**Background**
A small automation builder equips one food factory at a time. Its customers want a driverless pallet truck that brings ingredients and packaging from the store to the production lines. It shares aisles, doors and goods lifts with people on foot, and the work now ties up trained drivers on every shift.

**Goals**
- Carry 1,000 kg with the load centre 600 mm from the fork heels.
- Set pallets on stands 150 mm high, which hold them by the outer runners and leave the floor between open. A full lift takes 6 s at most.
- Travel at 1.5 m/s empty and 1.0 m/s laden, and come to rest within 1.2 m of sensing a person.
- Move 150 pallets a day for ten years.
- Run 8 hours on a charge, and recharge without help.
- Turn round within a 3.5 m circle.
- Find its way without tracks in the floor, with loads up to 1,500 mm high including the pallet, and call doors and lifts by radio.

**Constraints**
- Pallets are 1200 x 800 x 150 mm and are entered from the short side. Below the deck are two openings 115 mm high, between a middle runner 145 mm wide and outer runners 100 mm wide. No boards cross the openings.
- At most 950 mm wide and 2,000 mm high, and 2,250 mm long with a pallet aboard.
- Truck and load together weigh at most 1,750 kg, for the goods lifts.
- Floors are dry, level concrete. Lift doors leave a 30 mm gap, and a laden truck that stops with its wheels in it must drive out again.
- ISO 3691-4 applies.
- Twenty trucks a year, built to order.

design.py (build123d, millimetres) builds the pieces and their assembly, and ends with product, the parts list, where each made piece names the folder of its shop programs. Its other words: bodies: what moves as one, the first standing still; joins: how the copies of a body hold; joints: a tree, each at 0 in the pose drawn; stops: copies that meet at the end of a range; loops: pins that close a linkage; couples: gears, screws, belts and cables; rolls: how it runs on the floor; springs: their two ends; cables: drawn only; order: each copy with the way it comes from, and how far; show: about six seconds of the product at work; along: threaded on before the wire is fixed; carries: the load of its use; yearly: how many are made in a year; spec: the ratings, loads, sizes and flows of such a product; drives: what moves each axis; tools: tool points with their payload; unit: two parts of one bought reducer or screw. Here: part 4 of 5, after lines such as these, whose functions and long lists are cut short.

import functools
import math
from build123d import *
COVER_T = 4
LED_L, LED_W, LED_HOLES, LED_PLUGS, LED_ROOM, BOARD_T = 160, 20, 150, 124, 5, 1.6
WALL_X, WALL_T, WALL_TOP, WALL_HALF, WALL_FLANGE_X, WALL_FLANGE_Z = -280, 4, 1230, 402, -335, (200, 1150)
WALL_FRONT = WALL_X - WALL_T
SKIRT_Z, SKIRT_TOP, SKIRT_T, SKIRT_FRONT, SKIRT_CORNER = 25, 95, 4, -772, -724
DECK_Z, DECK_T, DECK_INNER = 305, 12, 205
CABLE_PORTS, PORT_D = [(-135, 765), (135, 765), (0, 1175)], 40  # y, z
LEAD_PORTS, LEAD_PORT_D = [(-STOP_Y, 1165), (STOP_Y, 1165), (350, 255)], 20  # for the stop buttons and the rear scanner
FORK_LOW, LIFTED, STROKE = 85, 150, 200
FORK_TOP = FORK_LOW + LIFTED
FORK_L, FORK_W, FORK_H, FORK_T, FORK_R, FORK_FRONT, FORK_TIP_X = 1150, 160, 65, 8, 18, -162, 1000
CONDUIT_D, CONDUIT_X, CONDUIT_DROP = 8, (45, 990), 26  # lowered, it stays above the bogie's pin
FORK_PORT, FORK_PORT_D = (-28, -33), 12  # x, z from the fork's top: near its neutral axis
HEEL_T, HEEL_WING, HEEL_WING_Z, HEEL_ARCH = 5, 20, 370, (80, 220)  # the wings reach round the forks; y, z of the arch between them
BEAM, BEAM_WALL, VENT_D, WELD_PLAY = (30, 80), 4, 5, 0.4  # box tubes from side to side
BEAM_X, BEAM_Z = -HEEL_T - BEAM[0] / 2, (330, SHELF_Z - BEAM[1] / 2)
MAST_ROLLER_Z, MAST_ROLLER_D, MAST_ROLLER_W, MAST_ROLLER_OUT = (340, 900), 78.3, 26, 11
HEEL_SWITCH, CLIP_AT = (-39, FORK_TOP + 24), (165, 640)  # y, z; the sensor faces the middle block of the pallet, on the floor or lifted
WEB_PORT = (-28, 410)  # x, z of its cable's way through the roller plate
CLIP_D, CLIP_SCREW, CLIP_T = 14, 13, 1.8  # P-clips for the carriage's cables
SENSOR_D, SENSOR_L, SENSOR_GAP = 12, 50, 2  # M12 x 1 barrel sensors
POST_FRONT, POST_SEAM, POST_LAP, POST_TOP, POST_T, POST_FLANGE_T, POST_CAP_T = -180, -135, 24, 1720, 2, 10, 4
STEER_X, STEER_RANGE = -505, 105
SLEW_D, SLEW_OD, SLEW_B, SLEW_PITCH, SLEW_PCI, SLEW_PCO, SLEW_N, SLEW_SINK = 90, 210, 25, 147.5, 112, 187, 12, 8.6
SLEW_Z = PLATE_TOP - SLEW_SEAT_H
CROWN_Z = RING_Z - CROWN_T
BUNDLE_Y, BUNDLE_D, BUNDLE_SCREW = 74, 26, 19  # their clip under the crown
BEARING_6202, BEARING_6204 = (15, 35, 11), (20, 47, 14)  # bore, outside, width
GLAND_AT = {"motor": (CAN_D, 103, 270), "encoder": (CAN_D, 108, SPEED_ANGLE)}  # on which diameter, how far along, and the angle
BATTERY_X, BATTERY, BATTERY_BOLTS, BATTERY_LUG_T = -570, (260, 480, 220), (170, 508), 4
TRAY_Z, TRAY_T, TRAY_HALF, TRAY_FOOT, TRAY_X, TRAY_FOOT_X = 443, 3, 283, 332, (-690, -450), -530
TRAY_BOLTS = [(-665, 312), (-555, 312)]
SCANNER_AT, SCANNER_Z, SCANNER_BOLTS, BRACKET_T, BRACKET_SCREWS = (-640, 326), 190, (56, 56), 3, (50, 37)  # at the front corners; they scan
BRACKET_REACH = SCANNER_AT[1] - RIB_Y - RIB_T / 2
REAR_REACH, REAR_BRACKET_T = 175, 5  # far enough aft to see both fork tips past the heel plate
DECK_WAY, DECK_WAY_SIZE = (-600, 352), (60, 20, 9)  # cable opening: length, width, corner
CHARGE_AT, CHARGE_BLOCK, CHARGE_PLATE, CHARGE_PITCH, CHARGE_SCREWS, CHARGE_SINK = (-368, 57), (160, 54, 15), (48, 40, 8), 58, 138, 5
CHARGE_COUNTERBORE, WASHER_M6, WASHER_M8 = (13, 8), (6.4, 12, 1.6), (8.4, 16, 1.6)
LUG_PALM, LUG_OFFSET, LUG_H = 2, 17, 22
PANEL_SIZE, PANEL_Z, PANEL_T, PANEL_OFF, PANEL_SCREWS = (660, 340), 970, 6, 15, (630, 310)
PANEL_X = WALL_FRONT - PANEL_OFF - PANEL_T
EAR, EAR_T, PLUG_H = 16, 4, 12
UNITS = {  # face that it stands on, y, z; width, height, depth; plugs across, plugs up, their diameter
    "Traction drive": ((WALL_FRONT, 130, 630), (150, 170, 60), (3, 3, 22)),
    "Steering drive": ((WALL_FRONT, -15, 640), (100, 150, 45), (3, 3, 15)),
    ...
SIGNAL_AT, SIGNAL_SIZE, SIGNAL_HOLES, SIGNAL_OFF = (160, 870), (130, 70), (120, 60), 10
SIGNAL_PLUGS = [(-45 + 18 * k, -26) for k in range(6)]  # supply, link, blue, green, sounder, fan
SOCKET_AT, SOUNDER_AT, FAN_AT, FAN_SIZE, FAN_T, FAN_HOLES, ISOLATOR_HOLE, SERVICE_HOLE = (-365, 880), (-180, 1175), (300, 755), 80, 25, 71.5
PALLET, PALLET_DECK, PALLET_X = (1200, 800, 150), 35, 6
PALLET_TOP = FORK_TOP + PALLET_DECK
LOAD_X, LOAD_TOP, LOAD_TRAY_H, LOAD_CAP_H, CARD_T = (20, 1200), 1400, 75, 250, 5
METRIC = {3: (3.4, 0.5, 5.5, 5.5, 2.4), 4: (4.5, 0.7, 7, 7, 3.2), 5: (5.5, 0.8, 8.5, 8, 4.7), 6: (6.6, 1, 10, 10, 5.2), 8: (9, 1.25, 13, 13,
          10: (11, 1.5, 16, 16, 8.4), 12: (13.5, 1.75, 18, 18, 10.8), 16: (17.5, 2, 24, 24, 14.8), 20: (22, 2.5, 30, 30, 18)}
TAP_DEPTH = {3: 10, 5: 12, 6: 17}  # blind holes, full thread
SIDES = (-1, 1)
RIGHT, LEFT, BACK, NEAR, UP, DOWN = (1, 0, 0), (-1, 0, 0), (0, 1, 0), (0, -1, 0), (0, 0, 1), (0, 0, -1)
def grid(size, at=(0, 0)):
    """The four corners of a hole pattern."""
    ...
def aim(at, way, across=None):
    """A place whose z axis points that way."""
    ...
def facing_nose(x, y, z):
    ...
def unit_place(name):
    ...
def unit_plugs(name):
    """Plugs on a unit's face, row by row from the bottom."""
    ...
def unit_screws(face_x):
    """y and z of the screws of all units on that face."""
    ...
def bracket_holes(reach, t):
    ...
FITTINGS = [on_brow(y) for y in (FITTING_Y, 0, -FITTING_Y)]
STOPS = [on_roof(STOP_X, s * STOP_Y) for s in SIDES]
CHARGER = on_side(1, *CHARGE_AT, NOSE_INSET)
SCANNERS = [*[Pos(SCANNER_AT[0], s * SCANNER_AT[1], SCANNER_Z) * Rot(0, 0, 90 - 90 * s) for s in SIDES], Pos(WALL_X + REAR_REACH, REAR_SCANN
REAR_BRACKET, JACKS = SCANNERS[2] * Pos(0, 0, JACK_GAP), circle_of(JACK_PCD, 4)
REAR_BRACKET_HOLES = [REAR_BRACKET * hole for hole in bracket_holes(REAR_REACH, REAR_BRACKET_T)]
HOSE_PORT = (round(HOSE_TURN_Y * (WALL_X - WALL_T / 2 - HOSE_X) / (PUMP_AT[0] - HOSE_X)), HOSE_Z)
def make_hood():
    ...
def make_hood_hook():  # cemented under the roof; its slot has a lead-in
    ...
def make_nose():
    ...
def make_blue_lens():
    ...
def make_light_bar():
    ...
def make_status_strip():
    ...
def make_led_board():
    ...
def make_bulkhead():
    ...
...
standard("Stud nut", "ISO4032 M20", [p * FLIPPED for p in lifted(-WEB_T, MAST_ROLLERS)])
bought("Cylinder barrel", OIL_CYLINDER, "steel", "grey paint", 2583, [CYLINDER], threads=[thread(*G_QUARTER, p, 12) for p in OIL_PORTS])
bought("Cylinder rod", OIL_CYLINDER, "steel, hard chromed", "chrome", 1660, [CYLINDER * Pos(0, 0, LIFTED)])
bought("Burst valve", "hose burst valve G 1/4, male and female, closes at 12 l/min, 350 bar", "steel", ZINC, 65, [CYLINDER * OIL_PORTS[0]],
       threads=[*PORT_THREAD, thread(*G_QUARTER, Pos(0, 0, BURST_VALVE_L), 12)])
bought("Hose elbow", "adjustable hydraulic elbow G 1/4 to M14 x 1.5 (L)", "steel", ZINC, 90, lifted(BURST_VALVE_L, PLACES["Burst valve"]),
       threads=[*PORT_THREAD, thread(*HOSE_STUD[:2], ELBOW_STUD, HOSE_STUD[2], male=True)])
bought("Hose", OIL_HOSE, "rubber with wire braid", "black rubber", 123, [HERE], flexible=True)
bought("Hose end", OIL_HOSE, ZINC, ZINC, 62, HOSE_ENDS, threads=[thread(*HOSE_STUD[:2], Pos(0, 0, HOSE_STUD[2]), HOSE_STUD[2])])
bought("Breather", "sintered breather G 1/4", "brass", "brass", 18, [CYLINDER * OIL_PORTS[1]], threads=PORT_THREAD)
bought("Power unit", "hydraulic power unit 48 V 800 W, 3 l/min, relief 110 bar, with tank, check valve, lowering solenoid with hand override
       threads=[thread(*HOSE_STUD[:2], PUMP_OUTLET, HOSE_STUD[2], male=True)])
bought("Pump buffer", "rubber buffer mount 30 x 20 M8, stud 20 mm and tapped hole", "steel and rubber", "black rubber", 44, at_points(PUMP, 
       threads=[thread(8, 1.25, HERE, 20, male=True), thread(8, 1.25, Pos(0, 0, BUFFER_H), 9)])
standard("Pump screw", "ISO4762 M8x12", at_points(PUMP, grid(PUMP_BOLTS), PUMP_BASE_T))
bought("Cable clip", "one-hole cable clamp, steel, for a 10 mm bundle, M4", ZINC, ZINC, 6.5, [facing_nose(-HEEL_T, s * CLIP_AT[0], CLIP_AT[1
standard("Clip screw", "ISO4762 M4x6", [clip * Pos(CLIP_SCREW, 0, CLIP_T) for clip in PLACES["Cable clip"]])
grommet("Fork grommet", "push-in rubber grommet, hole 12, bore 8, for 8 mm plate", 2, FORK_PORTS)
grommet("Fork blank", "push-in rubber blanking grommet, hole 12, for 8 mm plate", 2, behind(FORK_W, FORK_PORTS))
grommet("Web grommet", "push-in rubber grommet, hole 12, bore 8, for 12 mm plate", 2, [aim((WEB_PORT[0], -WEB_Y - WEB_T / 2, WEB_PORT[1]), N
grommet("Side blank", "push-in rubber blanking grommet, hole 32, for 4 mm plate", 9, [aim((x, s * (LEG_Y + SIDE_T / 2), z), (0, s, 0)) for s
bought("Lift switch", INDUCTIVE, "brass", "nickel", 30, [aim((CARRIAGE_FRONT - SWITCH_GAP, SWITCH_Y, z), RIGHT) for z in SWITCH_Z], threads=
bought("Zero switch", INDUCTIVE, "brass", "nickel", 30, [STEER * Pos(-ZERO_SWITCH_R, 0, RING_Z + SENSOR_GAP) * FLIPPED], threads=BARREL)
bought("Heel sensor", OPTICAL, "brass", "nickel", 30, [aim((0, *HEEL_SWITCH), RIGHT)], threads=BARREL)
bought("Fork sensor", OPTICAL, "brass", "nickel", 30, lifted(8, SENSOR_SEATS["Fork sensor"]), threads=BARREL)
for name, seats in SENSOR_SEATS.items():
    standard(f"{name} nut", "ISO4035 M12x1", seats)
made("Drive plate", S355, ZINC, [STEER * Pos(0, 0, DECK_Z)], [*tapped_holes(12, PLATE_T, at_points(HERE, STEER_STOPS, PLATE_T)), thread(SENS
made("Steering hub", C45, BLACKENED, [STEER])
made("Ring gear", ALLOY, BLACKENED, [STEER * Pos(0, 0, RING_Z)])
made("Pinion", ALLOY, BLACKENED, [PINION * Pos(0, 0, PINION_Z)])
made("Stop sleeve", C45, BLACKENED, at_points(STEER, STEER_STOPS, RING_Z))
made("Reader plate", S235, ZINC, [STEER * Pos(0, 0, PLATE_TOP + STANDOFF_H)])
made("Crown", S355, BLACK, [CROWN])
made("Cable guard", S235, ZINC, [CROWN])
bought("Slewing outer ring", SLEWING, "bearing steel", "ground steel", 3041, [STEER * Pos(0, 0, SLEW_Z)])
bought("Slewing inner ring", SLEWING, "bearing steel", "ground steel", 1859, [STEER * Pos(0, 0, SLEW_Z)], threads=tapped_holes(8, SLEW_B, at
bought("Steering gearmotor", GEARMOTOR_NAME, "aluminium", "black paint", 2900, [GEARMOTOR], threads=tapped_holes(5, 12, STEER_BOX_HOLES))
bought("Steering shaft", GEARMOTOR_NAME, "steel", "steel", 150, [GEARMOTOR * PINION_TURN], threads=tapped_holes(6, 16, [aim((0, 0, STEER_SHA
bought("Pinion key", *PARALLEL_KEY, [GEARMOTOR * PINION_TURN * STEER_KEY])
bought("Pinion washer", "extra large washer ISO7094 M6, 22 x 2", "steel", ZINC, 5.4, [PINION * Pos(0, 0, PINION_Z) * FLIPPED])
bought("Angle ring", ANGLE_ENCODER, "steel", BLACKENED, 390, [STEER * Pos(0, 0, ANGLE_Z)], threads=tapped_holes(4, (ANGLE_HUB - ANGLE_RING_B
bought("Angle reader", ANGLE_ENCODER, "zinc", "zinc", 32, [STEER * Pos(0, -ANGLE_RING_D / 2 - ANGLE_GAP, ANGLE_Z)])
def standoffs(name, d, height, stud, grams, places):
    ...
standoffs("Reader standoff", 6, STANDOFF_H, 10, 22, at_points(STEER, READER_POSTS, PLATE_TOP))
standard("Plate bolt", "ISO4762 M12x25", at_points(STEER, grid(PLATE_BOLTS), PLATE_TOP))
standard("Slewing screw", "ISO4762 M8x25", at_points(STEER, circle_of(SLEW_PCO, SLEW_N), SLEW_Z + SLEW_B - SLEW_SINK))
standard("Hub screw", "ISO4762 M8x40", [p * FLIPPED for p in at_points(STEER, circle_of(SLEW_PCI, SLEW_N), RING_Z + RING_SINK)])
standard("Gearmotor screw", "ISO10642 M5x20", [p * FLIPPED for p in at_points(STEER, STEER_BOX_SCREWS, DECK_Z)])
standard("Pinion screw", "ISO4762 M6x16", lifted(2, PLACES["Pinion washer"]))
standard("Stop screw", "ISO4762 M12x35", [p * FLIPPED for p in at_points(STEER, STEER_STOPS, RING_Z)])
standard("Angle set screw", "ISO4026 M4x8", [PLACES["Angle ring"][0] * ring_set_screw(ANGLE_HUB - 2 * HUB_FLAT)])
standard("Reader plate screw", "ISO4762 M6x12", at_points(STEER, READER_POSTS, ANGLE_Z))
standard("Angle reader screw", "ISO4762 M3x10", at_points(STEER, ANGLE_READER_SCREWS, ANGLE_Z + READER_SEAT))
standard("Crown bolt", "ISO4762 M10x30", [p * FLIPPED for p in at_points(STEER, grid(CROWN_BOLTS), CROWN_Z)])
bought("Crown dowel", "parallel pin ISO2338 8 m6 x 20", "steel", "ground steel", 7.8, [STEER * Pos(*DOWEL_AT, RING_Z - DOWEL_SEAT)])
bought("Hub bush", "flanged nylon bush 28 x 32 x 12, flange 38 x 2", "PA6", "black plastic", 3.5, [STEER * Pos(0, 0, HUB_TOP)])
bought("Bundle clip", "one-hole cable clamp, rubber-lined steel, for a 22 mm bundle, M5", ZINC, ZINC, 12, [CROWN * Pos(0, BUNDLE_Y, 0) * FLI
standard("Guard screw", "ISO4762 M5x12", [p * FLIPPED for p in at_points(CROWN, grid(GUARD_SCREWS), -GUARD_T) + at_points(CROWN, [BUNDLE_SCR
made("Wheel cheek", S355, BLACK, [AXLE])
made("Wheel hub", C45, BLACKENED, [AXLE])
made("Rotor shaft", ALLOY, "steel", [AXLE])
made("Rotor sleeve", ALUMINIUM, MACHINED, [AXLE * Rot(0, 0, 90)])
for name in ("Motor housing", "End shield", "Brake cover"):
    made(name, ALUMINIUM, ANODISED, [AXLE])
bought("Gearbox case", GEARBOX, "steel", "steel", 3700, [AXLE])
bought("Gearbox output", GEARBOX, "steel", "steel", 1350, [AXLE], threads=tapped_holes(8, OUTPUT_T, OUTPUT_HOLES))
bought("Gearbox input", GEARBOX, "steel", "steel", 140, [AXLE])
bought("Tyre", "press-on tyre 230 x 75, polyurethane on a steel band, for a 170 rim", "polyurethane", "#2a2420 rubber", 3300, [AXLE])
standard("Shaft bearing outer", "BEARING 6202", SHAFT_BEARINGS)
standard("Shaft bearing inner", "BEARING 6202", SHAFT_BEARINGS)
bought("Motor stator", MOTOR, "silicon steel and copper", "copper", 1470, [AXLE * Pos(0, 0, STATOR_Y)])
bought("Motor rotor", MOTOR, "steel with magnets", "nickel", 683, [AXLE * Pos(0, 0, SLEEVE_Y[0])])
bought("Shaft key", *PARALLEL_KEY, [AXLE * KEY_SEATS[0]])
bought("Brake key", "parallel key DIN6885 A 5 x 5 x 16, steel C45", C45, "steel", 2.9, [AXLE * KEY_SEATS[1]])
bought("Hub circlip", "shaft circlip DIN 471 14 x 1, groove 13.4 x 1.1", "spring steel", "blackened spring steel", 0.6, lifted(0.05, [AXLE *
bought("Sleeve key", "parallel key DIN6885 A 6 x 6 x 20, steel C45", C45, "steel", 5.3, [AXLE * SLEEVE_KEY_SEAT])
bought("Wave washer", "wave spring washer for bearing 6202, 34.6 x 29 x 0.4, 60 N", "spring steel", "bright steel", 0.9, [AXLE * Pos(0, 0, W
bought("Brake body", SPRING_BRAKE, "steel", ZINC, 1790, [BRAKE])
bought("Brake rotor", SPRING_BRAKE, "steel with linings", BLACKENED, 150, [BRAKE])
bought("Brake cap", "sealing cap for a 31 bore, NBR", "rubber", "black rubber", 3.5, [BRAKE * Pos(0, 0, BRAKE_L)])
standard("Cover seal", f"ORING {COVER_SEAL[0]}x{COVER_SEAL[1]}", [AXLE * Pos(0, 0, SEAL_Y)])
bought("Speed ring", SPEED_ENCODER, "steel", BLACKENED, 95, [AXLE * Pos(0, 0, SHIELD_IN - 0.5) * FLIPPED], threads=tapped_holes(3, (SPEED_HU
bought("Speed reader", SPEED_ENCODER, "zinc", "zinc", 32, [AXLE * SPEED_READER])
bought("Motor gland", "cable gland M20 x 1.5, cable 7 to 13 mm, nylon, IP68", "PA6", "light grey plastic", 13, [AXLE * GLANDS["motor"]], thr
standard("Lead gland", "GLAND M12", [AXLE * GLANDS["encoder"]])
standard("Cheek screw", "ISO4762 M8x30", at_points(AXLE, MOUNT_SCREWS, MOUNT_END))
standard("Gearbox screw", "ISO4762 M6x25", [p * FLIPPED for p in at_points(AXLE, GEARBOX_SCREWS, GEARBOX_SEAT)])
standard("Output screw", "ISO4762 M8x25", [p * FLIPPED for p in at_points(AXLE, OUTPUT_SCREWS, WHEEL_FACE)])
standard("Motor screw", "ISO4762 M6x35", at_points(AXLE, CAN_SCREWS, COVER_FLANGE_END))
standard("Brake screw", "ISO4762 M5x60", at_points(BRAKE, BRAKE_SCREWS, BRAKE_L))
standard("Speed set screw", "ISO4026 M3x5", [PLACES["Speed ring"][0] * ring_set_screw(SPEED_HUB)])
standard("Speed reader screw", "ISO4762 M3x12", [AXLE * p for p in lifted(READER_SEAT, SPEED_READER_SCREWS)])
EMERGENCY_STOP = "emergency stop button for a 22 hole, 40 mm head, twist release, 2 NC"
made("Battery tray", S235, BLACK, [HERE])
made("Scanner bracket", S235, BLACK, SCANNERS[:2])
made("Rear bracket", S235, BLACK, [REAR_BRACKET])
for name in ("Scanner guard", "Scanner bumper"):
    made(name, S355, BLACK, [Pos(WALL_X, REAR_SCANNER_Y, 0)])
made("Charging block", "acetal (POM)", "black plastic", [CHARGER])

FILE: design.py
made("Charging plate", "copper", "copper", at_points(CHARGER, CONTACTS, CHARGE_BLOCK[2] - CHARGE_SINK))
made("Electronics plate", "aluminium 5052-H32", MACHINED, [PANEL])
made("Signal board", "FR4", "green plastic", [SIGNAL_BOARD])
bought("Battery", "lithium iron phosphate battery 48 V 100 Ah, steel case, with protection board and thermistors", "steel", "dark grey paint", 42000, [BATTERY_PLACE])
bought("Scanner", "safety laser scanner 275 deg, 24 V 5 W, two channels", "aluminium", "black plastic", 670, SCANNERS, threads=tapped_holes(5, TAP_DEPTH[5], SCANNER_HOLES))
for name, sold_as, finish, grams in [
    ("Traction drive", "servo drive 48 V, 50 A rated, 120 A peak, 24 V logic, CAN, safe torque off, encoder input", MACHINED, 1600),
    ("Steering drive", "servo drive 48 V, 12 A rated, 36 A peak, 24 V logic, CAN, safe torque off, encoder input", MACHINED, 650),
    ("Power block", "two-pole distribution block 48 V 160 A with branch fuses", "dark grey plastic", 600),
    ("Main contactor", "DC contactor 48 V 150 A, coil 24 V, with mirror contact and precharge", "black plastic", 550),
    ("Charge contactor", "DC contactor 48 V 150 A, coil 24 V, with mirror contact", "black plastic", 550),
    ("Isolator", "battery isolator switch 48 V 150 A", "black plastic", 330),
    ("Fuse", "fuse 125 A 58 V in a holder", "black plastic", 190),
    ("Control fuse", "fuse 10 A 58 V in a holder", "black plastic", 50),
    ("Service socket", "touch-proof charging socket 48 V 125 A, two poles and pilot contact, with cap", "black plastic", 280),
    ("Computer", "fanless industrial computer 24 V 35 W", "dark grey paint", 1900),
    ("Safety controller", "safety controller 24 V 10 W with CAN, safe speed and angle monitor, two-pole safe outputs 2 A, second supply input and 30 ports", "#e8c400 plastic", 900),
    ("Radio", "industrial WLAN client with Ethernet switch, 24 V 20 W", "grey paint", 550),
    ("Converter", "DC-DC converter 48 V to 24 V, 240 W, with enable input", MACHINED, 600),
    ("Terminal block", "fused distribution terminals 24 V 10 A", "grey plastic", 160),
]:
    bought(name, sold_as, "aluminium" if "plastic" not in finish else "PA6", finish, grams, [unit_place(name)])
bought("Isolator knob", PIECES["Isolator"]["bought"], "PA6", "red plastic", 20, [aim(UNITS["Isolator"][0], RIGHT)])
bought("Fan", "fan 80 x 25, 24 V 2.4 W", "PBT", "black plastic", 74, [FAN])
bought("Stop button", EMERGENCY_STOP, "PA6", "yellow plastic", 42, STOPS, threads=BUSHING)
bought("Stop head", EMERGENCY_STOP, "PA6", "red plastic", 14, STOPS)
bought("Sounder", "sounder for a 22 hole, 24 V 1 W", "PA6", "black plastic", 25, [SOUNDER], threads=BUSHING)
bought("Pendant socket", "12-pole socket for a 22 hole, with cap, 24 V 3 A", "PA6", "black plastic", 35, [SOCKET], threads=BUSHING)
bought("Wall nut", *PANEL_NUT, behind(WALL_T, [SOCKET, SOUNDER]), threads=NUT_THREAD)
bought("Roof nut", *PANEL_NUT, behind(COVER_T, STOPS), threads=NUT_THREAD)
grommet("Lead grommet", "push-in rubber grommet, hole 20, bore 16, for 4 mm plate", 3, [facing_nose(WALL_FRONT, *p) for p in LEAD_PORTS])
grommet("Wall grommet", "push-in rubber grommet, hole 40, bore 32, for 4 mm plate", 8, [facing_nose(WALL_FRONT, *p) for p in (*CABLE_PORTS, HOSE_PORT)])
standoffs("Panel standoff", 6, PANEL_OFF, 10, 11, at_points(PANEL, grid(PANEL_SCREWS), -PANEL_OFF))
standoffs("Board standoff", 3, SIGNAL_OFF, 6, 2, at_points(SIGNAL_BOARD, grid(SIGNAL_HOLES), -SIGNAL_OFF))
standard("Standoff nut", "ISO4032 M6", behind(WALL_T, PLACES["Panel standoff"]))
standard("Panel screw", "ISO4762 M6x16", at_points(PANEL, grid(PANEL_SCREWS), PANEL_T))
standard("Board screw", "ISO4762 M3x6", at_points(SIGNAL_BOARD, grid(SIGNAL_HOLES), BOARD_T))
standard("Wall unit screw", "ISO4762 M4x8", [facing_nose(WALL_FRONT - EAR_T, *p) for p in unit_screws(WALL_FRONT)])
standard("Panel unit screw", "ISO4762 M4x10", [facing_nose(PANEL_X - EAR_T, *p) for p in unit_screws(PANEL_X)])
standard("Fan screw", "ISO4762 M4x30", at_points(FAN, grid((FAN_HOLES, FAN_HOLES)), FAN_T))
standard("Tray screw", "ISO4762 M8x12", [Pos(x, s * y, DECK_Z + TRAY_T) for s in SIDES for x, y in TRAY_BOLTS])
standard("Battery screw", "ISO4762 M6x12", at_points(BATTERY_PLACE, grid(BATTERY_BOLTS), BATTERY_LUG_T))
standard("Battery nut", "CLINCH M6", behind(BATTERY_LUG_T + TRAY_T, PLACES["Battery screw"]))

standard("Scanner screw", "ISO4762 M5x10", [p for scanner in SCANNERS[:2] for p in at_points(scanner, grid(SCANNER_BOLTS), BRACKET_T)])
standard("Draw screw", "ISO4762 M5x16", at_points(REAR_BRACKET, grid(SCANNER_BOLTS), REAR_BRACKET_T))
standard("Jack screw", "ISO4026 M5x16", at_points(SCANNERS[2], JACKS, 16))
standard("Jack nut", "ISO4032 M5", at_points(REAR_BRACKET, JACKS, REAR_BRACKET_T))
standard("Bracket screw", "ISO4762 M6x12", [scanner * hole for scanner in SCANNERS[:2] for hole in bracket_holes(BRACKET_REACH, BRACKET_T)])
standard("Rear bracket screw", "ISO4762 M6x16", REAR_BRACKET_HOLES)
standard("Bracket nut", "CLINCH M6", behind(REAR_BRACKET_T + WALL_T, REAR_BRACKET_HOLES))
bought("Contact sleeve", "brass spacer tube 12 x 8.4 x 10", "brass", "brass", 4.9, at_points(CHARGER, CONTACTS))
standard("Contact stud", "ISO10642 M8x40", lifted(CHARGE_PLATE[2], PLACES["Charging plate"]), material="brass", finish="brass")
standard("Contact washer", "ISO7089 M8", behind(0, PLACES["Contact sleeve"]), material="brass", finish="brass")
standard("Contact nut", "ISO4032 M8", lifted(WASHER_M8[2], PLACES["Contact washer"]), material="brass", finish="brass")
bought("Contact lug", "tubular cable lug 25 mm2, M8, angled 90 deg", "copper, tinned", "tin", 14, lifted(METRIC[8][4], PLACES["Contact nut"]))
standard("Lug nut", "ISO4032 M8", lifted(LUG_PALM, PLACES["Contact lug"]), material="brass", finish="brass")
standard("Charger washer", "ISO7089 M6", at_points(CHARGER, CHARGE_HOLES, CHARGE_BLOCK[2] - CHARGE_COUNTERBORE[1]))
standard("Charger screw", "ISO4762 M6x20", lifted(WASHER_M6[2], PLACES["Charger washer"]))
standard("Charger nut", "CLINCH M6", behind(SKIRT_T, at_points(CHARGER, CHARGE_HOLES)))

# ---- the load
bought("Pallet", "plastic pallet 1200 x 800 x 150", "HDPE", "#34363a plastic", 18000, [Pos(PALLET_X, 0, PALLET_TOP)], prop=True)
bought("Card tray", "card tray", "card", "#d8d8dc paint", 900, [Pos(0, 0, PALLET_TOP)], prop=True)
bought("Cartons", "stack of flat cartons", "card", "#4a3020 paint", 380000, [HERE], prop=True)
bought("Card cap", "card cap", "card", "#d8d8dc paint", 1400, [Pos(0, 0, LOAD_TOP) * FLIPPED], prop=True)


# ================================================================ cables

def cable(d, *runs, finish="black rubber"):
    """A cable through (body, corner) pairs, its bends rounded; it leaves the first and meets the last corner straight."""
    bodies, corners = [body for body, _ in runs], [Vector(corner) for _, corner in runs]
    ways = [(b - a).normalized() for a, b in zip(corners, corners[1:])]
    through = [(bodies[0], corners[0], ways[0])]
    for body, corner, before, after in zip(bodies[1:], corners[1:], ways, ways[1:]):
        back = BEND * d * math.tan(math.radians(before.get_angle(after)) / 2)
        for point, way in ((corner - before * back, before), (corner + after * back, after)):
            if (point - through[-1][1]).length > 1:
                through.append((body, point, way))
    if (corners[-1] - through[-1][1]).length < 1:
        through.pop()
    through.append((bodies[-1], corners[-1], ways[-1]))
    return {"d": d, "finish": finish, "through": [[body, [round(c, 2) for c in point], [round(c, 4) for c in way]] for body, point, way in through]}


def on(body, *corners):
    return [(body, corner) for corner in corners]


def point(place, x=0, y=0, z=0):
    return (place * Pos(x, y, z)).position


def plug(name, k):
    return point(unit_place(name), *unit_plugs(name)[k], UNITS[name][1][2] + PLUG_H)


def board_plug(k):
    return point(SIGNAL_BOARD, *SIGNAL_PLUGS[k], BOARD_T + 6)


def into(end, lane, *via):
    """Corners in the upright plane x = lane, through y and z of via, and into a plug that faces the nose."""
    return [*[(lane, *p) for p in via], (lane, end.Y, end.Z), end]


def wire(d, *corners, finish="black rubber"):
    return cable(d, *on("chassis", *corners), finish=finish)


def patch(d, start, end, lane, *via, finish="black rubber"):
    """From one plug that faces the nose to another."""
    return wire(d, start, (lane, start.Y, start.Z), *into(end, lane, *via), finish=finish)


def stub(place, z, length):
    """A plug on the z axis of a place, and the corner straight ahead of it."""
    return [point(place, z=z), point(place, z=z + length)]


def from_battery(k, rise):
    terminal = point(BATTERY_PLACE, *BATTERY_TERMINALS[k])
    return [terminal, terminal + Vector(0, 0, rise)]


def from_pump(terminal, rise):
    return [point(PUMP, *terminal), point(PUMP, *terminal) + Vector(0, 0, rise)]


def from_light(seat, end, length):
    return stub(seat * Pos(end * LED_PLUGS / 2, 0, 0), BOARD_T + 6, length)


def from_contact(k, y, z, end):
    """From a charging stud's lug inward under the scanners' sight, up between the ribs, and across behind the gearmotor."""
    lane = WALL_FRONT - 20
    return [*stub(PLACES["Contact lug"][k] * Pos(0, LUG_OFFSET, 0), LUG_H, 190), (lane, y, z), (lane, end.Y, z), *into(end, -402, (end.Y, z))]


def from_scanner(k):
    """Up from its plug, and through the opening in the deck; the rear one comes through the bulkhead."""
    x, y = DECK_WAY[0] + (15 if k == 2 else -10), math.copysign(DECK_WAY[1], SCANNERS[k].position.Y)
    z = LEAD_PORTS[2][1]
    return [*stub(SCANNERS[k], PLUG_H, z - SCANNERS[k].position.Z - PLUG_H), (x, y, z), (x, y, 420 - 20 * (k == 2))]


def from_gland(place, depth, z):
    """From so deep under a gland's seat straight out through it, up to a height."""
    start, way = point(place, z=-depth), place.z_axis.direction
    return [start, start + way * ((z - start.Z) / way.Z)]


def through_hub(d, offset, low, top, loop, corners, end, lane):
    """A torsion cable through the clip and the trough under the crown, up the hollow hub, and in a loose loop under the battery: 0.8 m take the steering's twist."""
    x, y = STEER_X + offset[0], offset[1]
    return cable(d, *on("wheel fork", *corners, (x, y, low)), *on("chassis", (x, y, top), (STEER_X - loop, y, top), (STEER_X - loop, 2 * loop, top), *into(end, lane, (2 * loop, top))),
                 finish="orange rubber" if d > 8 else "black rubber")


def from_stop(k, end, lane):
    """Down from the roof and through the bulkhead; it is unplugged from behind before the hood comes off."""
    start, corner = stub(STOPS[k], -PANEL_DEPTH, LEAD_PORTS[k][1] + PANEL_DEPTH - STOPS[k].position.Z)
    return wire(4, start, corner, *into(end, lane, LEAD_PORTS[k]), finish=GREY)


def from_carriage(side, shift, corners, end, lane, *via):
    """Up the heel plate, through its clip, and in a hanging loop to the port in the bulkhead."""
    x, y, port_y, port_z = -HEEL_T - CLIP_D / 2, side * CLIP_AT[0] + shift, CABLE_PORTS[side > 0][0] + 2 * shift, CABLE_PORTS[0][1] - 6
    return cable(4, *on("carriage", *corners, (x, y, CLIP_AT[1] - 40), (x, y, CLIP_AT[1] + 100), (-60, y, CLIP_AT[1] + 100), (-60, y, LOOP_Z)),
                 *on("chassis", (-235, port_y, LOOP_Z), (-235, port_y, port_z), *into(end, lane, (port_y, port_z), *via)))


def from_fork(k):
    """Along the conduit, out through the fork's inner wall, back over its top, and up past the lower beam."""
    s, x, z = SIDES[k], FORK_PORT[0], FORK_TOP + FORK_PORT[1]
    y, riser = s * CONDUIT_Y, s * (CLIP_AT[0] - 15)
    return [*stub(PLACES["Fork sensor"][k], -SENSOR_L, -28), (FORK_TIP_X - 2, y, CONDUIT_Z), (CONDUIT_X[0] - 15, y, CONDUIT_Z), (x, y + 12 * s, z), (x, 98 * s, z),
            (x, 98 * s, FORK_TOP + 28), (BEAM_LANE, riser, FORK_TOP + 28), (BEAM_LANE, riser, WEB_PORT[1] + 20)]


def from_lift_switch(k):
    start, corner = stub(PLACES["Lift switch"][k], -SENSOR_L, -22 - 12 * k)
    y, z = CABLE_PORTS[0][0] + 5 * SIDES[k], CABLE_PORTS[0][1] + 5
    return [start, corner, (corner.X, y, z)], (y, z)


def from_post(corners, y, end, lane, *via):
    return wire(5, *corners, (Vector(corners[-1]).X, y, CABLE_PORTS[2][1]), *into(end, lane, (y, CABLE_PORTS[2][1]), *via), finish=GREEN)


def from_brow(k):
    """A hanging loop, so that the hood can be drawn forward before its leads are unplugged."""
    start, corner = stub(FITTINGS[k], -PANEL_DEPTH, -25)
    return [start, corner, *[(corner.X + dx, 0.7 * corner.Y, z) for dx, z in ((0, SLACK_Z), (50, SLACK_Z), (50, 960))]]


def safety(k):
    return plug("Safety controller", k)


def power(k):
    """Even plugs carry +48 V, odd ones 0 V."""
    return plug("Power block", k)


BEND, LOOP_Z, SLACK_Z = 3.4, 520, 760  # bend radius in diameters; bottom of the lift's cable loop, and of the hood's
MOTOR_LANE, SPEED_LANE, BRAKE_LANE = (CROWN_Z - BUNDLE_D / 2 + rise for rise in (2, -3.5, 3.5))  # heights under the crown
BEAM_LANE = BEAM_X - BEAM[0] / 2 - 8
LEAD_X = -7.5  # the two leads lie one over the other beside the motor cable
RED, BLUE, GREEN, GREY = "red rubber", "blue rubber", "green rubber", "grey rubber"
POWER_CABLES = [
    wire(9, *from_battery(0, 40), (-480, -330, 715), (-480, -330, 470), plug("Fuse", 0), finish=RED),
    patch(9, plug("Fuse", 2), plug("Isolator", 1), -382, finish=RED),
    patch(9, plug("Isolator", 2), plug("Main contactor", 2), -400, finish=RED),
    patch(9, plug("Main contactor", 1), power(8), -396, finish=RED),
    wire(9, *from_battery(1, 40), power(11) - Vector(30, 0, 0), power(11), finish=BLUE),
    wire(9, *from_contact(0, 160, 350, plug("Charge contactor", 0)), finish=RED),
    wire(9, *from_contact(1, 188, 372, power(1)), finish=BLUE),
    patch(9, plug("Charge contactor", 1), plug("Fuse", 1), -396, finish=RED),
    patch(9, plug("Service socket", 0), plug("Isolator", 4), -392, finish=RED),
    patch(9, plug("Service socket", 1), power(13), -470, (-145, 790), finish=BLUE),
    patch(8, power(6), plug("Traction drive", 5), -384, finish=RED),
    patch(8, power(7), plug("Traction drive", 4), -408, finish=BLUE),
    patch(7, power(2), plug("Steering drive", 2), -378, finish=RED),
    patch(7, power(3), plug("Steering drive", 5), -368, finish=BLUE),
    wire(6, *from_pump(PUMP_TERMINALS[0], 40), *into(power(10), -360), finish=RED),
    wire(6, *from_pump(PUMP_TERMINALS[1], 60), *into(power(9), -386, (-85, 750)), finish=BLUE),
    patch(4, plug("Isolator", 3), plug("Control fuse", 0), -368, finish=RED),
    patch(4, plug("Control fuse", 1), plug("Converter", 3), -378, finish=RED),
    patch(4, power(5), plug("Converter", 2), -376, finish=BLUE),
    patch(5, plug("Converter", 0), plug("Terminal block", 6), -382),
    patch(5, plug("Terminal block", 0), plug("Computer", 1), -396),
    patch(4, plug("Terminal block", 1), board_plug(0), -432),
    patch(4, plug("Terminal block", 2), plug("Traction drive", 8), -376),
    patch(4, plug("Terminal block", 3), plug("Steering drive", 8), -374),
    patch(5, plug("Terminal block", 4), safety(1), -416),
    patch(5, plug("Terminal block", 5), plug("Radio", 0), -374),
]

AXIS_CABLES = [
    through_hub(12, (4, -2), MOTOR_LANE, 418, 110, from_gland(PLACES["Motor gland"][0], 15.5, MOTOR_LANE), plug("Traction drive", 0), -412),
    through_hub(5, (LEAD_X, -4), SPEED_LANE, 398, 95, [*from_gland(PLACES["Lead gland"][0], 27.5, 200), (STEER_X - 24, GLAND_AT["encoder"][1], SPEED_LANE), (STEER_X + LEAD_X, BUNDLE_Y + 16, SPEED_LANE)],
                safety(25), -424),
    through_hub(5, (LEAD_X, 4), BRAKE_LANE, 398, 85, [*from_gland(BRAKE * BRAKE_LEAD, 0, BRAKE_LANE), (STEER_X + LEAD_X, BUNDLE_Y + 16, BRAKE_LANE)], safety(26), -432),
    wire(7, *stub(GEARMOTOR * aim(STEER_PLUGS[0], NEAR), 0, 30), *into(plug("Steering drive", 0), -414, (-95, 515)), finish="orange rubber"),
    wire(5, *stub(GEARMOTOR * aim(STEER_PLUGS[1], NEAR), 0, 24), *into(plug("Steering drive", 1), -398, (-70, 545))),
    wire(4, *stub(PLACES["Angle reader"][0] * aim((0, -READER[1], READER[2] / 2), NEAR), 0, 25), (STEER_X, -91, 412), *into(safety(27), -428, (-91, 412))),
    wire(4, *stub(PLACES["Zero switch"][0], -SENSOR_L, -88), (STEER_X, -110, 422), (-358, -110, 422), *into(plug("Steering drive", 4), -358, (-90, 520), (-32, 560), (-32, 612))),
]
SIGNAL_CABLES = [
    patch(5, plug("Traction drive", 6), safety(0), -438, finish=GREY),
    patch(5, plug("Steering drive", 6), safety(2), -424, finish=GREY),
    patch(5, plug("Traction drive", 7), safety(20), -444, finish=GREY),
    patch(5, plug("Steering drive", 7), safety(21), -450, finish=GREY),
    patch(5, point(SOCKET, y=4, z=-PANEL_DEPTH), safety(24), -448, finish=GREY),
    patch(4, point(SOCKET, y=-4, z=-PANEL_DEPTH), safety(23), -436, finish=GREY),
    patch(4, plug("Service socket", 2), safety(29), -420, finish=GREY),
    patch(4, plug("Main contactor", 0), safety(4), -410, finish=GREY),
    patch(4, plug("Charge contactor", 2), safety(9), -420, finish=GREY),
    wire(5, *from_pump(PUMP_PLUG, 150), *into(safety(5), -418), finish=GREY),
    wire(4, *from_battery(2, 150), *into(safety(3), -406), finish=GREY),
    patch(5, plug("Computer", 2), safety(10), -414, finish=GREY),
    patch(4, board_plug(1), safety(6), -422, (-5, 960), finish=GREY),
    from_stop(0, safety(19), -410),
    from_stop(1, safety(15), -410),
    wire(5, *from_scanner(0), (-500, -365, 420), (-500, -365, 780), *into(safety(14), -410), finish=GREY),
    wire(5, *from_scanner(1), (-450, 365, 420), (-450, 365, 780), *into(safety(16), -414), finish=GREY),
    wire(5, *from_scanner(2), (-462, 375, 400), (-462, 375, 780), *into(safety(17), -462), finish=GREY),
    wire(4, *from_lift_switch(0)[0], *into(safety(8), -410, from_lift_switch(0)[1]), finish=GREY),
    wire(4, *from_lift_switch(1)[0], *into(safety(7), -412, from_lift_switch(1)[1]), finish=GREY),
    from_carriage(-1, -2.5, [*stub(PLACES["Heel sensor"][0], -SENSOR_L, -16), (-SENSOR_L - 16, HEEL_SWITCH[0], FORK_TOP + 65), (BEAM_LANE, -30, WEB_PORT[1] - 32),
                             (WEB_PORT[0], -30, WEB_PORT[1]), (WEB_PORT[0], -CLIP_AT[0] - 2.5, WEB_PORT[1])], safety(13), -416),
    from_carriage(-1, 2.5, from_fork(0), safety(12), -418),
    from_carriage(1, 0, from_fork(1), safety(11), -414, (175, 495)),
    wire(4, *from_brow(2), *into(safety(18), -426), finish=GREY),
    wire(4, *from_brow(0), *into(plug("Converter", 1), -430), finish=GREY),
    wire(5, *from_brow(1), *into(plug("Radio", 2), -380), finish=GREEN),
    patch(5, plug("Computer", 0), plug("Radio", 3), -436, finish=GREEN),
    from_post([point(LIDAR, z=-PLUG_H), point(LIDAR, z=-200)], 6, plug("Radio", 4), -390),
    from_post(stub(POD * POD_EYE, -POD_CAMERA_DEPTH, -35), -6, plug("Radio", 5), -378),
    wire(3, *from_light(BLUE_SEATS[1], 1, 20), *into(board_plug(2), -352)),
    wire(3, *from_light(BLUE_SEATS[0], -1, 20), *from_light(BLUE_SEATS[1], -1, 20)[::-1]),
    wire(3, *from_light(GREEN_SEATS[2], 1, 12), (-690, 275, 700), *into(board_plug(3), -352)),
    *[wire(3, *from_light(a, 1, 12), *from_light(b, -1, 12)[::-1]) for a, b in zip(GREEN_SEATS, GREEN_SEATS[1:])],
    patch(3, point(SOUNDER, z=-PANEL_DEPTH), board_plug(4), -426),
    wire(3, *stub(FAN * aim((FAN_SIZE / 2, 0, FAN_T / 2), RIGHT), 0, 20), *into(board_plug(5), -354)),
]
CABLES = POWER_CABLES + AXIS_CABLES + SIGNAL_CABLES


# ================================================================ bodies, joins and the order of assembly

def copies(*names):
    return [f"{name}-{k + 1}" for name in names for k in range(len(PLACES[name]))]


def share(k, of, *names):
    """The copies that belong to the k-th of so many like units."""
    return [copy for name in names for copy in copies(name)[k * len(PLACES[name]) // of:(k + 1) * len(PLACES[name]) // of]]


def joined(how, first, second):
    """Each copy of the first piece with the copy of the second that it belongs to."""
    a, b = copies(first), copies(second)
    count = max(len(a), len(b))
    return [[a[k * len(a) // count], b[k * len(b) // count], how] for k in range(count)]


def hinge(name, base, moves, place, axis, **more):
    return {"name": name, "type": "hinge", "on": base, "moves": moves, "at": list(place.position), "axis": list(axis), **more}


def put(what, way=None, travel=200):
    return {"put": what if isinstance(what, list) else copies(what), **({"from": list(way), "travel": travel} if way else {})}


def drive(name, travel=40, only=None):
    """Steps that bring the copies in, each along its own axis."""
    ways = {}
    for copy, place in zip(copies(name), PLACES[name]):
        if only is None or copy in only:
            ways.setdefault(tuple(round(c, 4) + 0.0 for c in place.z_axis.direction), []).append(copy)
    return [put(some, way, travel) for way, some in ways.items()]


def group(name, steps, way, travel):
    return [{"group": name, "steps": steps}, put([f"@{name}"], way, travel)]


def pin_set(k):
    """The k-th pin, its shims and its circlip."""
    return [copies("Pivot pin", "Cylinder pin")[k], *share(k, len(PIN_TAILS), "Shim", "Circlip")]


def pin_steps(k, travel=130):
    pin, *shims, clip = pin_set(k)
    return [*drive(pin.rsplit("-", 1)[0], travel, [pin]), *[step for shim in shims for step in drive("Shim", 9, [shim])], *drive("Circlip", 6, [clip])]


PAIR, FOUR = range(2), range(4)
BODIES = {
    "chassis": [],
    "carriage": copies("Fork", "Fork bar", "Fork tip", "Tip band", "Conduit", "Heel plate", "End plate", "Carriage side", "Carriage beam", "Carriage shelf", "Roller plate", "Yoke plate", "Lift lug", "Roller stud", "Stud nut",
                       "Cable clip", "Clip screw", "Heel sensor", "Heel sensor nut", "Fork sensor", "Fork sensor nut", "Fork grommet", "Fork blank", "Web grommet", "Side blank",
                       "Pallet", "Card tray", "Cartons", "Card cap") + pin_set(5),
    "piston": copies("Cylinder rod"),
    "wheel fork": copies("Steering hub", "Hub bush", "Ring gear", "Slewing inner ring", "Hub screw", "Angle ring", "Angle set screw", "Crown", "Crown bolt", "Crown dowel", "Cable guard", "Bundle clip", "Guard screw",
                         "Wheel cheek", "Cheek screw", "Gearbox case", "Gearbox screw", "Shaft bearing outer", "Motor housing", "Motor stator", "End shield", "Speed reader", "Speed reader screw",
                         "Brake body", "Brake screw", "Brake cover", "Cover seal", "Brake cap", "Motor screw", "Motor gland", "Lead gland", "Wave washer"),
    "drive wheel": copies("Wheel hub", "Tyre", "Gearbox output", "Output screw"),
    "rotor": copies("Rotor shaft", "Rotor sleeve", "Motor rotor", "Shaft key", "Brake key", "Hub circlip", "Sleeve key", "Gearbox input", "Shaft bearing inner", "Brake rotor", "Speed ring", "Speed set screw"),
    "pinion": copies("Pinion", "Steering shaft", "Pinion key", "Pinion washer", "Pinion screw"),
    **{f"mast roller {k + 1}": share(k, 4, "Mast roller") for k in FOUR},
    **{f"bogie {k + 1}": share(k, 2, "Bogie plate", "Bogie bush", "Roller axle", "Roller spacer", "Roller bearing inner") for k in PAIR},
    **{f"load roller {k + 1}": share(k, 4, "Load roller", "Roller bearing outer") for k in FOUR},
    **{f"castor arm {k + 1}": share(k, 2, "Castor arm", "Castor plate", "Castor bolt", "Castor nut") + pin_set(k + 2) for k in PAIR},
    **{f"castor fork {k + 1}": share(k, 2, "Castor fork") for k in PAIR},
    **{f"castor wheel {k + 1}": share(k, 2, "Castor wheel") for k in PAIR},
}

WELDS = [("Leg", "Bulkhead"), ("Leg", "Cross tube"), ("Cross tube", "Bulkhead"), ("Leg cheek", "Leg"), ("Mast foot", "Leg"), ("Mast foot", "Cross tube"), ("Mast foot", "Bulkhead"), ("Gusset", "Mast foot"),
         ("Gusset", "Bulkhead"), ("Mast channel", "Mast foot"), ("Foot lug", "Mast foot"), ("Mast tie", "Gusset"), ("Mast tie", "Bulkhead"), ("Mast tie", "Mast channel"), ("Castor lug", "Bulkhead"),
         ("Skirt", "Floor plate"), ("Skirt", "Bulkhead"), ("Rib", "Floor plate"), ("Rib", "Bulkhead"), ("Deck", "Rib"), ("Deck", "Bulkhead"), ("Deck", "Nose rail"),
         ("Skirt stay", "Bulkhead"), ("Skirt stay", "Skirt"), ("Skirt stay", "Rib"), ("Wheel cheek", "Crown"), ("Fork bar", "Fork"),
         ("Fork tip", "Fork"), ("Tip band", "Fork tip"), ("Conduit", "Fork"), ("Fork", "Heel plate"), ("End plate", "Fork"), ("Carriage side", "Fork"), ("End plate", "Carriage side"),
         *[(name, "Heel plate") for name in ("Carriage side", "Carriage beam", "Carriage shelf", "Roller plate", "Yoke plate", "Lift lug")], ("Carriage shelf", "Carriage side"),
         ("Scanner guard", "Bulkhead"), ("Scanner bumper", "Bulkhead"), ("Post shell", "Post flange"), ("Post cap", "Post shell")]
PRESSED = [("Bogie bush", "Bogie plate"), ("Castor bush", "Castor lug"), ("Roller bearing inner", "Roller axle"), ("Roller bearing outer", "Load roller"), ("Tyre", "Wheel hub"),
           ("Crown dowel", "Ring gear"), ("Hub bush", "Steering hub"), ("Rotor sleeve", "Rotor shaft"), ("Shaft bearing inner", "Rotor shaft"), ("Brake cap", "Brake body"),
           ("Hood nut", "Bulkhead"), ("Bracket nut", "Bulkhead"), ("Charger nut", "Skirt"), ("Battery nut", "Battery tray"), ("Post nut", "Post cover")]
GLUED = [("Motor stator", "Motor housing"), ("Motor rotor", "Rotor sleeve"), ("Hood hook", "Hood"),
         ("Lens tape", "Nose"), ("Blue lens", "Lens tape"), ("Light bar", "Blue lens"), ("Status strip", "Nose")]  # the tape sticks by itself
SNAPPED = [("Wall grommet", "Bulkhead"), ("Lead grommet", "Bulkhead"), ("Post grommet", "Post cover"), ("Deck trim", "Deck"), ("Fork grommet", "Fork"), ("Fork blank", "Fork"), ("Side blank", "Carriage side")]

# the screws and nuts of the wheel unit, the mast rollers, the post and the electrics are set with medium thread locker, which no join names
JOINS = [
    *[join for how, pairs in (("weld", WELDS), ("press", PRESSED), ("glue", GLUED), ("snap", SNAPPED)) for pair in pairs for join in joined(how, *pair)],
    *[[a, b, "weld"] for k in PAIR for a in share(k, 2, "Stop bar") for b in share(k, 2, "Leg cheek")],
    *[[a, b, "weld"] for a in copies("Yoke plate") for b in copies("Roller plate", "Lift lug")],
    *[[a, b, "weld"] for a in copies("Carriage beam") for b in copies("Roller plate", "Carriage side")],
    ["Carriage beam-2", "Carriage shelf-1", "weld"],
    ["Switch rail-1", "Gusset-1", "weld"],
    *[[a, b, "press"] for k in PAIR for a in share(k, 2, "Roller axle") for b in share(k, 2, "Bogie plate")],
    ["Shaft bearing outer-2", "End shield-1", "press"],
    *[[pin, seat, "press"] for pin, seat in zip(copies("Pivot pin", "Cylinder pin"), ("Leg cheek-1", "Leg cheek-4", *copies("Castor arm"), "Foot lug-1", "Lift lug-1"))],
    *[[clip, pin, "snap"] for clip, pin in zip(copies("Circlip"), copies("Pivot pin", "Cylinder pin"))],
    *joined("snap", "Hub circlip", "Rotor shaft"),
    ["Web grommet-1", "Roller plate-1", "snap"],
    *joined("rests", "Pallet", "Fork"), *joined("rests", "Card tray", "Pallet"), *joined("rests", "Cartons", "Card tray"), *joined("rests", "Card cap", "Cartons"),
]

BOGIE_SWING, ARM_SWING = 5.85, (-0.4, 7.7)
JOINTS = [
    {"name": "lift", "type": "slide", "on": "chassis", "moves": "carriage", "at": list(ROD_EYE.position), "axis": list(UP), "range": [-LIFTED, STROKE - LIFTED]},
    {"name": "piston", "type": "slide", "on": "chassis", "moves": "piston", "at": list(ROD_EYE.position), "axis": list(UP), "range": [-LIFTED, STROKE - LIFTED]},
    hinge("steering", "chassis", "wheel fork", STEER * Pos(0, 0, SLEW_Z + SLEW_B / 2), UP, range=[-STEER_RANGE, STEER_RANGE]),
    hinge("traction", "wheel fork", "drive wheel", AXLE, BACK),
    hinge("rotor", "wheel fork", "rotor", AXLE, BACK),
    hinge("pinion", "chassis", "pinion", GEARMOTOR, UP),
    *[hinge(f"mast roller {k + 1}", "carriage", f"mast roller {k + 1}", MAST_ROLLERS[k] * Pos(0, 0, MAST_ROLLER_OUT + MAST_ROLLER_W / 2), BACK) for k in FOUR],
    *[hinge(f"bogie {k + 1}", "chassis", f"bogie {k + 1}", BOGIES[k], BACK, range=[-BOGIE_SWING, BOGIE_SWING]) for k in PAIR],  # it follows the floor
    *[hinge(f"load roller {k + 1}", f"bogie {k // 2 + 1}", f"load roller {k + 1}", ROLLERS[k], BACK) for k in FOUR],
    *[hinge(f"castor arm {k + 1}", "chassis", f"castor arm {k + 1}", ARM_PIVOTS[k], BACK, range=list(ARM_SWING)) for k in PAIR],
    *[hinge(f"castor swivel {k + 1}", f"castor arm {k + 1}", f"castor fork {k + 1}", CASTORS[k] * Pos(0, 0, -14), UP) for k in PAIR],
    *[hinge(f"castor wheel {k + 1}", f"castor fork {k + 1}", f"castor wheel {k + 1}", PLACES["Castor wheel"][k], BACK) for k in PAIR],
]

CHASSIS_STEPS = [
    put("Cross tube"), put("Leg", RIGHT), put("Leg cheek", UP, 100), put("Stop bar", UP, 50), put("Mast foot", RIGHT, 300), put("Bulkhead", LEFT), put("Gusset", RIGHT, 300), put("Mast channel", UP, 100),
    put("Foot lug", RIGHT), put("Mast tie", UP), put("Switch rail", BACK, 30), put("Castor lug", LEFT), put("Skirt", LEFT, 500), put("Floor plate", DOWN, 100), put("Skirt stay", DOWN, 100),
    put("Rib", UP, 300), put("Deck", UP, 400), put(["Nose rail-1"], NEAR, 30), put(["Nose rail-2"], BACK, 30), put(copies("Scanner bumper", "Scanner guard"), RIGHT, 30),
    put(["Castor bush-1", "Castor bush-3"], NEAR, 15), put(["Castor bush-2", "Castor bush-4"], BACK, 15), put("Lift switch", RIGHT), *drive("Lift switch nut", 200),
    *drive("Hood nut", 10), *drive("Bracket nut", 10), *drive("Charger nut", 10), *drive("Deck trim", 20),
]


def roller_steps(k):
    near, far = ([f"Roller bearing {ring}-{2 * k + n}" for ring in ("outer", "inner")] for n in (1, 2))
    return [put(share(k, 4, "Load roller")), put(share(k, 4, "Roller axle"), BACK, 100), put(near, NEAR, 40), put(far, BACK, 40), *drive("Roller spacer", 25, share(k, 4, "Roller spacer"))]


def bogie_steps(k):
    near, far = 2 * k + 1, 2 * k + 2
    steps = [put([f"Bogie plate-{near}"]), put([f"Bogie bush-{near}"], NEAR, 15), *group(f"roller {near}", roller_steps(near - 1), BACK, 30), *group(f"roller {far}", roller_steps(far - 1), BACK, 30),
             put([f"Bogie plate-{far}"], BACK, 30), put([f"Bogie bush-{far}"], BACK, 15)]
    return [*group(f"bogie {k + 1}", steps, DOWN, 100), *pin_steps(k)]


CASTOR_STEPS = [
    put("Castor arm", LEFT, 520), *pin_steps(2), *pin_steps(3),
    put("Castor spring", LEFT, 350), *drive("Spring bolt", 320), *drive("Spring nut", 25),
    *[put(share(k, 2, "Castor plate", "Castor fork", "Castor wheel"), DOWN, 130) for k in PAIR], *drive("Castor bolt", 20),
    *[{"put": [nut], "path": [[0, 0, -14], [0, 16 * SIDES[k % 2], 0], [0, 0, -130]]} for k, nut in enumerate(copies("Castor nut"))],
]
CARRIAGE_STEPS = [
    put("Heel plate"), put("Fork", DOWN, 80), put("Conduit", DOWN, 60), put("Fork bar", DOWN, 40), put("Fork tip", RIGHT, 50), put("Tip band", DOWN, 60), put("Carriage beam", LEFT), put("Roller plate", LEFT),
    put("Yoke plate", LEFT), put("Lift lug", LEFT), put("Carriage side", LEFT), put("End plate", LEFT, 20), put("Carriage shelf", UP, 50),
    *[{"put": share(k, 4, "Roller stud", "Mast roller"), "path": [[0, 36 * SIDES[k // 2], 0], [-150, 0, 0]]} for k in FOUR], *drive("Stud nut", 25),
    *drive("Fork grommet", 15), *drive("Fork blank", 15), *drive("Web grommet", 20),
    put("Heel sensor", LEFT, 60), *drive("Heel sensor nut", 55), put("Fork sensor", RIGHT, 60), *drive("Fork sensor nut", 15), put("Cable clip", LEFT, 20), *drive("Clip screw"),
    put(copies("Cylinder barrel", "Cylinder rod"), LEFT), *drive("Breather", 20), *pin_steps(5, 250), *drive("Side blank", 15),
]
ROTOR_STEPS = [put("Rotor shaft"), *drive("Sleeve key", 10), put("Rotor sleeve", BACK, 130), put("Motor rotor", NEAR, 110), put("Speed ring", BACK, 70), *drive("Speed set screw", 10),
               *[put(share(k, 2, "Shaft bearing outer", "Shaft bearing inner"), way, 50) for k, way in enumerate((NEAR, BACK))]]
MOTOR_STEPS = [
    put("Motor housing"), put("Motor stator", BACK, 90), *group("rotor", ROTOR_STEPS, BACK, 140), *group("end shield", [put("End shield"), put("Speed reader", NEAR, 15), *drive("Speed reader screw")], BACK, 60),
    put(["Hub circlip-1"], BACK, 30), *drive("Brake key", 10), *group("brake cover", [put("Brake cover"), put("Cover seal", BACK, 10)], BACK, 40), *drive("Motor screw"),
    put(copies("Brake body", "Brake rotor"), BACK, 40), *drive("Brake screw", 70), put(["Hub circlip-2"], BACK, 30), *drive("Brake cap", 10), *drive("Motor gland", 15),
    *drive("Lead gland", 15), put("Wave washer", NEAR, 40), *drive("Shaft key", 10), put(copies("Gearbox case", "Gearbox output", "Gearbox input"), NEAR, 40), *drive("Gearbox screw"),
]
RING_GEAR_STEPS = [put("Ring gear"), put("Crown dowel", DOWN, 30)]  # the gear lies flat on the press table, and the dowel goes in until it stands DOWEL_SEAT proud
FORK_STEPS = [put("Crown"), put("Wheel cheek", DOWN, 20), put("Cable guard", DOWN, 30), put("Bundle clip", DOWN, 30), *drive("Guard screw", 15)]
DRIVE_STEPS = [
    put("Drive plate"), put(copies("Slewing outer ring", "Slewing inner ring"), UP, 20), *drive("Slewing screw"), put(copies("Steering gearmotor", "Steering shaft"), UP, 50), *drive("Gearmotor screw"),
    *drive("Pinion key", 10), put("Pinion", DOWN, 30), *drive("Pinion washer", 10), *drive("Pinion screw"), put("Steering hub", DOWN, 80), *group("ring gear", RING_GEAR_STEPS, DOWN, 40), *drive("Hub screw", 50),
    *group("steering stops", [put("Stop screw"), put("Stop sleeve", UP, 40)], DOWN, 20), put("Zero switch", UP, 40), *drive("Zero switch nut", 25), put("Angle ring", UP, 25), *drive("Angle set screw", 12),
    *drive("Reader standoff", 15), put("Reader plate", UP, 30), *drive("Reader plate screw"), put("Angle reader", UP, 20), *drive("Angle reader screw"),
    put("Hub bush", UP, 20), *group("wheel fork", FORK_STEPS, DOWN, 30), *drive("Crown bolt"), *group("motor", MOTOR_STEPS, BACK, 140), *drive("Cheek screw"),
    *group("wheel", [put("Wheel hub"), put("Tyre", BACK, 90)], NEAR, 110), *drive("Output screw"),
]
WALL_UNITS, PANEL_UNITS = ([name for name in UNITS if UNITS[name][0][0] == x] for x in (WALL_FRONT, PANEL_X))
PANEL_STEPS = [put("Electronics plate"), put(copies(*PANEL_UNITS), LEFT, 20), *drive("Panel unit screw"), *drive("Board standoff", 10), put("Signal board", LEFT, 20), *drive("Board screw")]
REAR_SCANNER_STEPS = [put("Rear bracket"), *drive("Jack screw", 15), *drive("Jack nut", 15), put(["Scanner-3"], DOWN, 20), *drive("Draw screw", 20)]
ELECTRICS_STEPS = [
    *drive("Pump buffer", 950), put("Power unit", UP, 950), *drive("Pump screw", 950),
    put(copies("Wall grommet", "Lead grommet"), LEFT, 15),
    {"put": ["Hose end-1"], "path": [[0, 0, 15], [0, 48, 0], [0, 0, -75], [400, 0, 0]]}, put(["Hose end-2"], NEAR, 120), {"put": copies("Hose"), "in_place": "threaded"},  # the hose comes with its ends crimped on
    put(copies(*[name for name in WALL_UNITS if name != "Isolator"]), LEFT, 30), put(copies("Isolator", "Isolator knob"), LEFT, 40), *drive("Wall unit screw"),
    put("Fan", LEFT, 20), *drive("Fan screw"), *drive("Panel standoff", 15), *drive("Standoff nut", 15), *group("electronics", PANEL_STEPS, LEFT, 100), *drive("Panel screw"),
    put(copies("Pendant socket", "Sounder"), RIGHT, 60), *drive("Wall nut", 50),
    *[step for k in PAIR
      for step in group(f"scanner {k + 1}", [put(share(k, 2, "Scanner bracket")), put(share(k, 3, "Scanner"), DOWN, 20), *drive("Scanner screw", 15, share(k, 2, "Scanner screw"))], LEFT, 200)],
    {"group": "scanner 3", "steps": REAR_SCANNER_STEPS}, {"put": ["@scanner 3"], "path": [[4, 0, 0], [0, 0, 140], [200, 0, 0]]}, *drive("Rear bracket screw"),
    *drive("Bracket screw"), *group("charging contacts", [put("Charging block"), *drive("Contact sleeve", 20), *drive("Charging plate", 10), *drive("Contact stud", 45), *drive("Contact washer", 25), *drive("Contact nut", 25)], CHARGER.z_axis.direction, 30),
    *drive("Charger washer", 15), *drive("Charger screw"), *drive("Contact lug", 20), *drive("Lug nut", 20),
    *group("battery tray", [put("Battery tray"), *drive("Battery nut", 10)], UP, 340), *drive("Tray screw"), put("Battery", LEFT, 400), *drive("Battery screw"),
]
POD_STEPS = [put("Pod"), *drive("Pod camera"), *drive("Pod nut", 30)]
POST_STEPS = [put("Post flange"), put("Post shell", UP, 20), put("Post cap", UP, 20), put("Lidar", UP, 20), *drive("Lidar screw"),
              *group("post cover", [put("Post cover"), *drive("Post nut", 10), put("Post grommet", LEFT, 15), *group("pod", POD_STEPS, LEFT, 20), *drive("Pod screw", 20)], LEFT, 80), *drive("Post screw")]
NOSE_STEPS = [put("Nose"), put("Lens tape", LEFT, 20), put("Blue lens", LEFT, 20), put("Light bar", LEFT, 50), put("Status strip", LEFT, 60), *[put([copy], seat.z_axis.direction, 10) for copy, seat in zip(copies("Blue LED board"), BLUE_SEATS)],
              put("Green LED board", RIGHT, 10), *drive("Blue board screw", 15), *drive("Green board screw", 15)]

HOOD_STEPS = [put("Hood"), put("Hood hook", DOWN, 20), *drive("Key switch", 60), *drive("Brow camera", 60), *drive("Start button", 60), *drive("Brow nut", 50),
              *[put(share(k, 2, "Stop button", "Stop head"), STOPS[k].z_axis.direction, 60) for k in PAIR], *drive("Roof nut", 50)]
ORDER = [
    *CHASSIS_STEPS, *bogie_steps(0), *bogie_steps(1), *CASTOR_STEPS, *group("carriage", CARRIAGE_STEPS, UP, 1100), *pin_steps(4),
    *[{"put": copies(name), "path": [[-20, 0, 0], [0, 48, 0], [400, 0, 0]]} for name in ("Burst valve", "Hose elbow")],  # in under the lifted carriage
    *group("drive unit", DRIVE_STEPS, UP, 1250), *drive("Plate bolt"), *ELECTRICS_STEPS, *group("post", POST_STEPS, UP, 130), *drive("Post bolt"),
    *group("nose", NOSE_STEPS, LEFT, 400), *drive("Nose washer", 10), *drive("Nose screw"),
    {"group": "hood", "steps": HOOD_STEPS}, {"put": ["@hood"], "path": [[0, 0, 40], [-650, 0, 0]]}, *drive("Hood washer", 10), *drive("Hood screw"),
    put("Pallet", RIGHT, 1200), put("Card tray", UP, 20), put("Cartons", UP, 100), put("Card cap", UP, 260),
]


if __name__ == "__main__":
    assembly = Compound(children=[
        PLACES["Hood"][0] * make_hood(),  # Hood-1
        *[at * make_hood_hook() for at in PLACES["Hood hook"]],  # Hood hook
        PLACES["Nose"][0] * make_nose(),  # Nose-1
        PLACES["Blue lens"][0] * make_blue_lens(),  # Blue lens-1
        *[at * make_light_bar() for at in PLACES["Light bar"]],  # Light bar
        PLACES["Status strip"][0] * make_status_strip(),  # Status strip-1
        *[at * make_led_board() for at in PLACES["Blue LED board"]],  # Blue LED board
        *[at * make_led_board() for at in PLACES["Green LED board"]],  # Green LED board
        PLACES["Post flange"][0] * make_post_flange(),  # Post flange-1
        PLACES["Post shell"][0] * make_post_shell(),  # Post shell-1
        PLACES["Post cap"][0] * make_post_cap(),  # Post cap-1
        PLACES["Post cover"][0] * make_post_cover(),  # Post cover-1
        PLACES["Pod"][0] * make_pod(),  # Pod-1
        PLACES["Lens tape"][0] * make_lens_tape(),  # Lens tape-1
        *[at * make_ring(6.1, 12, 1.5) for at in PLACES["Hood washer"]],  # Hood washer
        *[at * make_fastener("Hood screw") for at in PLACES["Hood screw"]],  # Hood screw
        *[at * make_ring(6.1, 12, 1.5) for at in PLACES["Nose washer"]],  # Nose washer
        *[at * make_fastener("Nose screw") for at in PLACES["Nose screw"]],  # Nose screw
        *[at * make_fastener("Hood nut") for at in PLACES["Hood nut"]],  # Hood nut
        *[at * make_fastener("Blue board screw") for at in PLACES["Blue board screw"]],  # Blue board screw
        *[at * make_fastener("Green board screw") for at in PLACES["Green board screw"]],  # Green board screw
        *[at * make_fastener("Post bolt") for at in PLACES["Post bolt"]],  # Post bolt
        *[at * make_fastener("Post screw") for at in PLACES["Post screw"]],  # Post screw
        *[at * make_fastener("Post nut") for at in PLACES["Post nut"]],  # Post nut
        *[at * make_fastener("Pod screw") for at in PLACES["Pod screw"]],  # Pod screw
        *[at * make_fastener("Lidar screw") for at in PLACES["Lidar screw"]],  # Lidar screw
        PLACES["Lidar"][0] * make_lidar(),  # Lidar-1
        PLACES["Key switch"][0] * make_panel_device(30, 12, 14),  # Key switch-1
        PLACES["Brow camera"][0] * make_panel_device(76, 14, 30),  # Brow camera-1
        PLACES["Start button"][0] * make_panel_device(30, 8, 22),  # Start button-1
        PLACES["Pod camera"][0] * make_panel_device(36, 6, 20, POD_CAMERA_DEPTH),  # Pod camera-1
        *[at * make_panel_nut() for at in PLACES["Brow nut"]],  # Brow nut
        PLACES["Pod nut"][0] * make_panel_nut(),  # Pod nut-1
        PLACES["Post grommet"][0] * make_grommet(PORT_D, PORT_D - 8, POST_T, 4),  # Post grommet-1
        PLACES["Bulkhead"][0] * make_bulkhead(),  # Bulkhead-1
        *[at * make_leg() for at in PLACES["Leg"]],  # Leg
        PLACES["Cross tube"][0] * make_cross_tube(),  # Cross tube-1
        *[at * make_leg_cheek() for at in PLACES["Leg cheek"]],  # Leg cheek
        *[at * make_stop_bar() for at in PLACES["Stop bar"]],  # Stop bar
        PLACES["Mast foot"][0] * make_mast_foot(),  # Mast foot-1
        *[at * make_gusset() for at in PLACES["Gusset"]],  # Gusset
        *[at * make_mast_channel() for at in PLACES["Mast channel"]],  # Mast channel
        *[at * make_foot_lug() for at in PLACES["Foot lug"]],  # Foot lug
        PLACES["Mast tie"][0] * make_mast_tie(),  # Mast tie-1
        PLACES["Switch rail"][0] * make_switch_rail(),  # Switch rail-1
        *[at * make_castor_lug() for at in PLACES["Castor lug"]],  # Castor lug
        PLACES["Floor plate"][0] * make_floor_plate(),  # Floor plate-1
        *[at * make_skirt_stay() for at in PLACES["Skirt stay"]],  # Skirt stay
        PLACES["Skirt"][0] * make_skirt(),  # Skirt-1
        *[at * make_rib() for at in PLACES["Rib"]],  # Rib
        *[at * make_nose_rail() for at in PLACES["Nose rail"]],  # Nose rail
        *[at * make_deck() for at in PLACES["Deck"]],  # Deck
        *[at * make_edge_trim(DECK_WAY_SIZE, DECK_T) for at in PLACES["Deck trim"]],  # Deck trim
        *[at * make_bogie_plate() for at in PLACES["Bogie plate"]],  # Bogie plate
        *[at * make_roller_axle() for at in PLACES["Roller axle"]],  # Roller axle
        *[at * make_roller_spacer() for at in PLACES["Roller spacer"]],  # Roller spacer
        *[at * make_pivot_pin() for at in PLACES["Pivot pin"]],  # Pivot pin
        *[at * make_cylinder_pin() for at in PLACES["Cylinder pin"]],  # Cylinder pin
        *[at * make_castor_arm() for at in PLACES["Castor arm"]],  # Castor arm
        *[at * make_castor_spring() for at in PLACES["Castor spring"]],  # Castor spring
        *[at * make_load_roller() for at in PLACES["Load roller"]],  # Load roller
        *[at * make_ring(28.6, *BEARING_6204[1:]) for at in PLACES["Roller bearing outer"]],  # Roller bearing outer
        *[at * make_ring(BEARING_6204[0], 28.6, BEARING_6204[2]) for at in PLACES["Roller bearing inner"]],  # Roller bearing inner
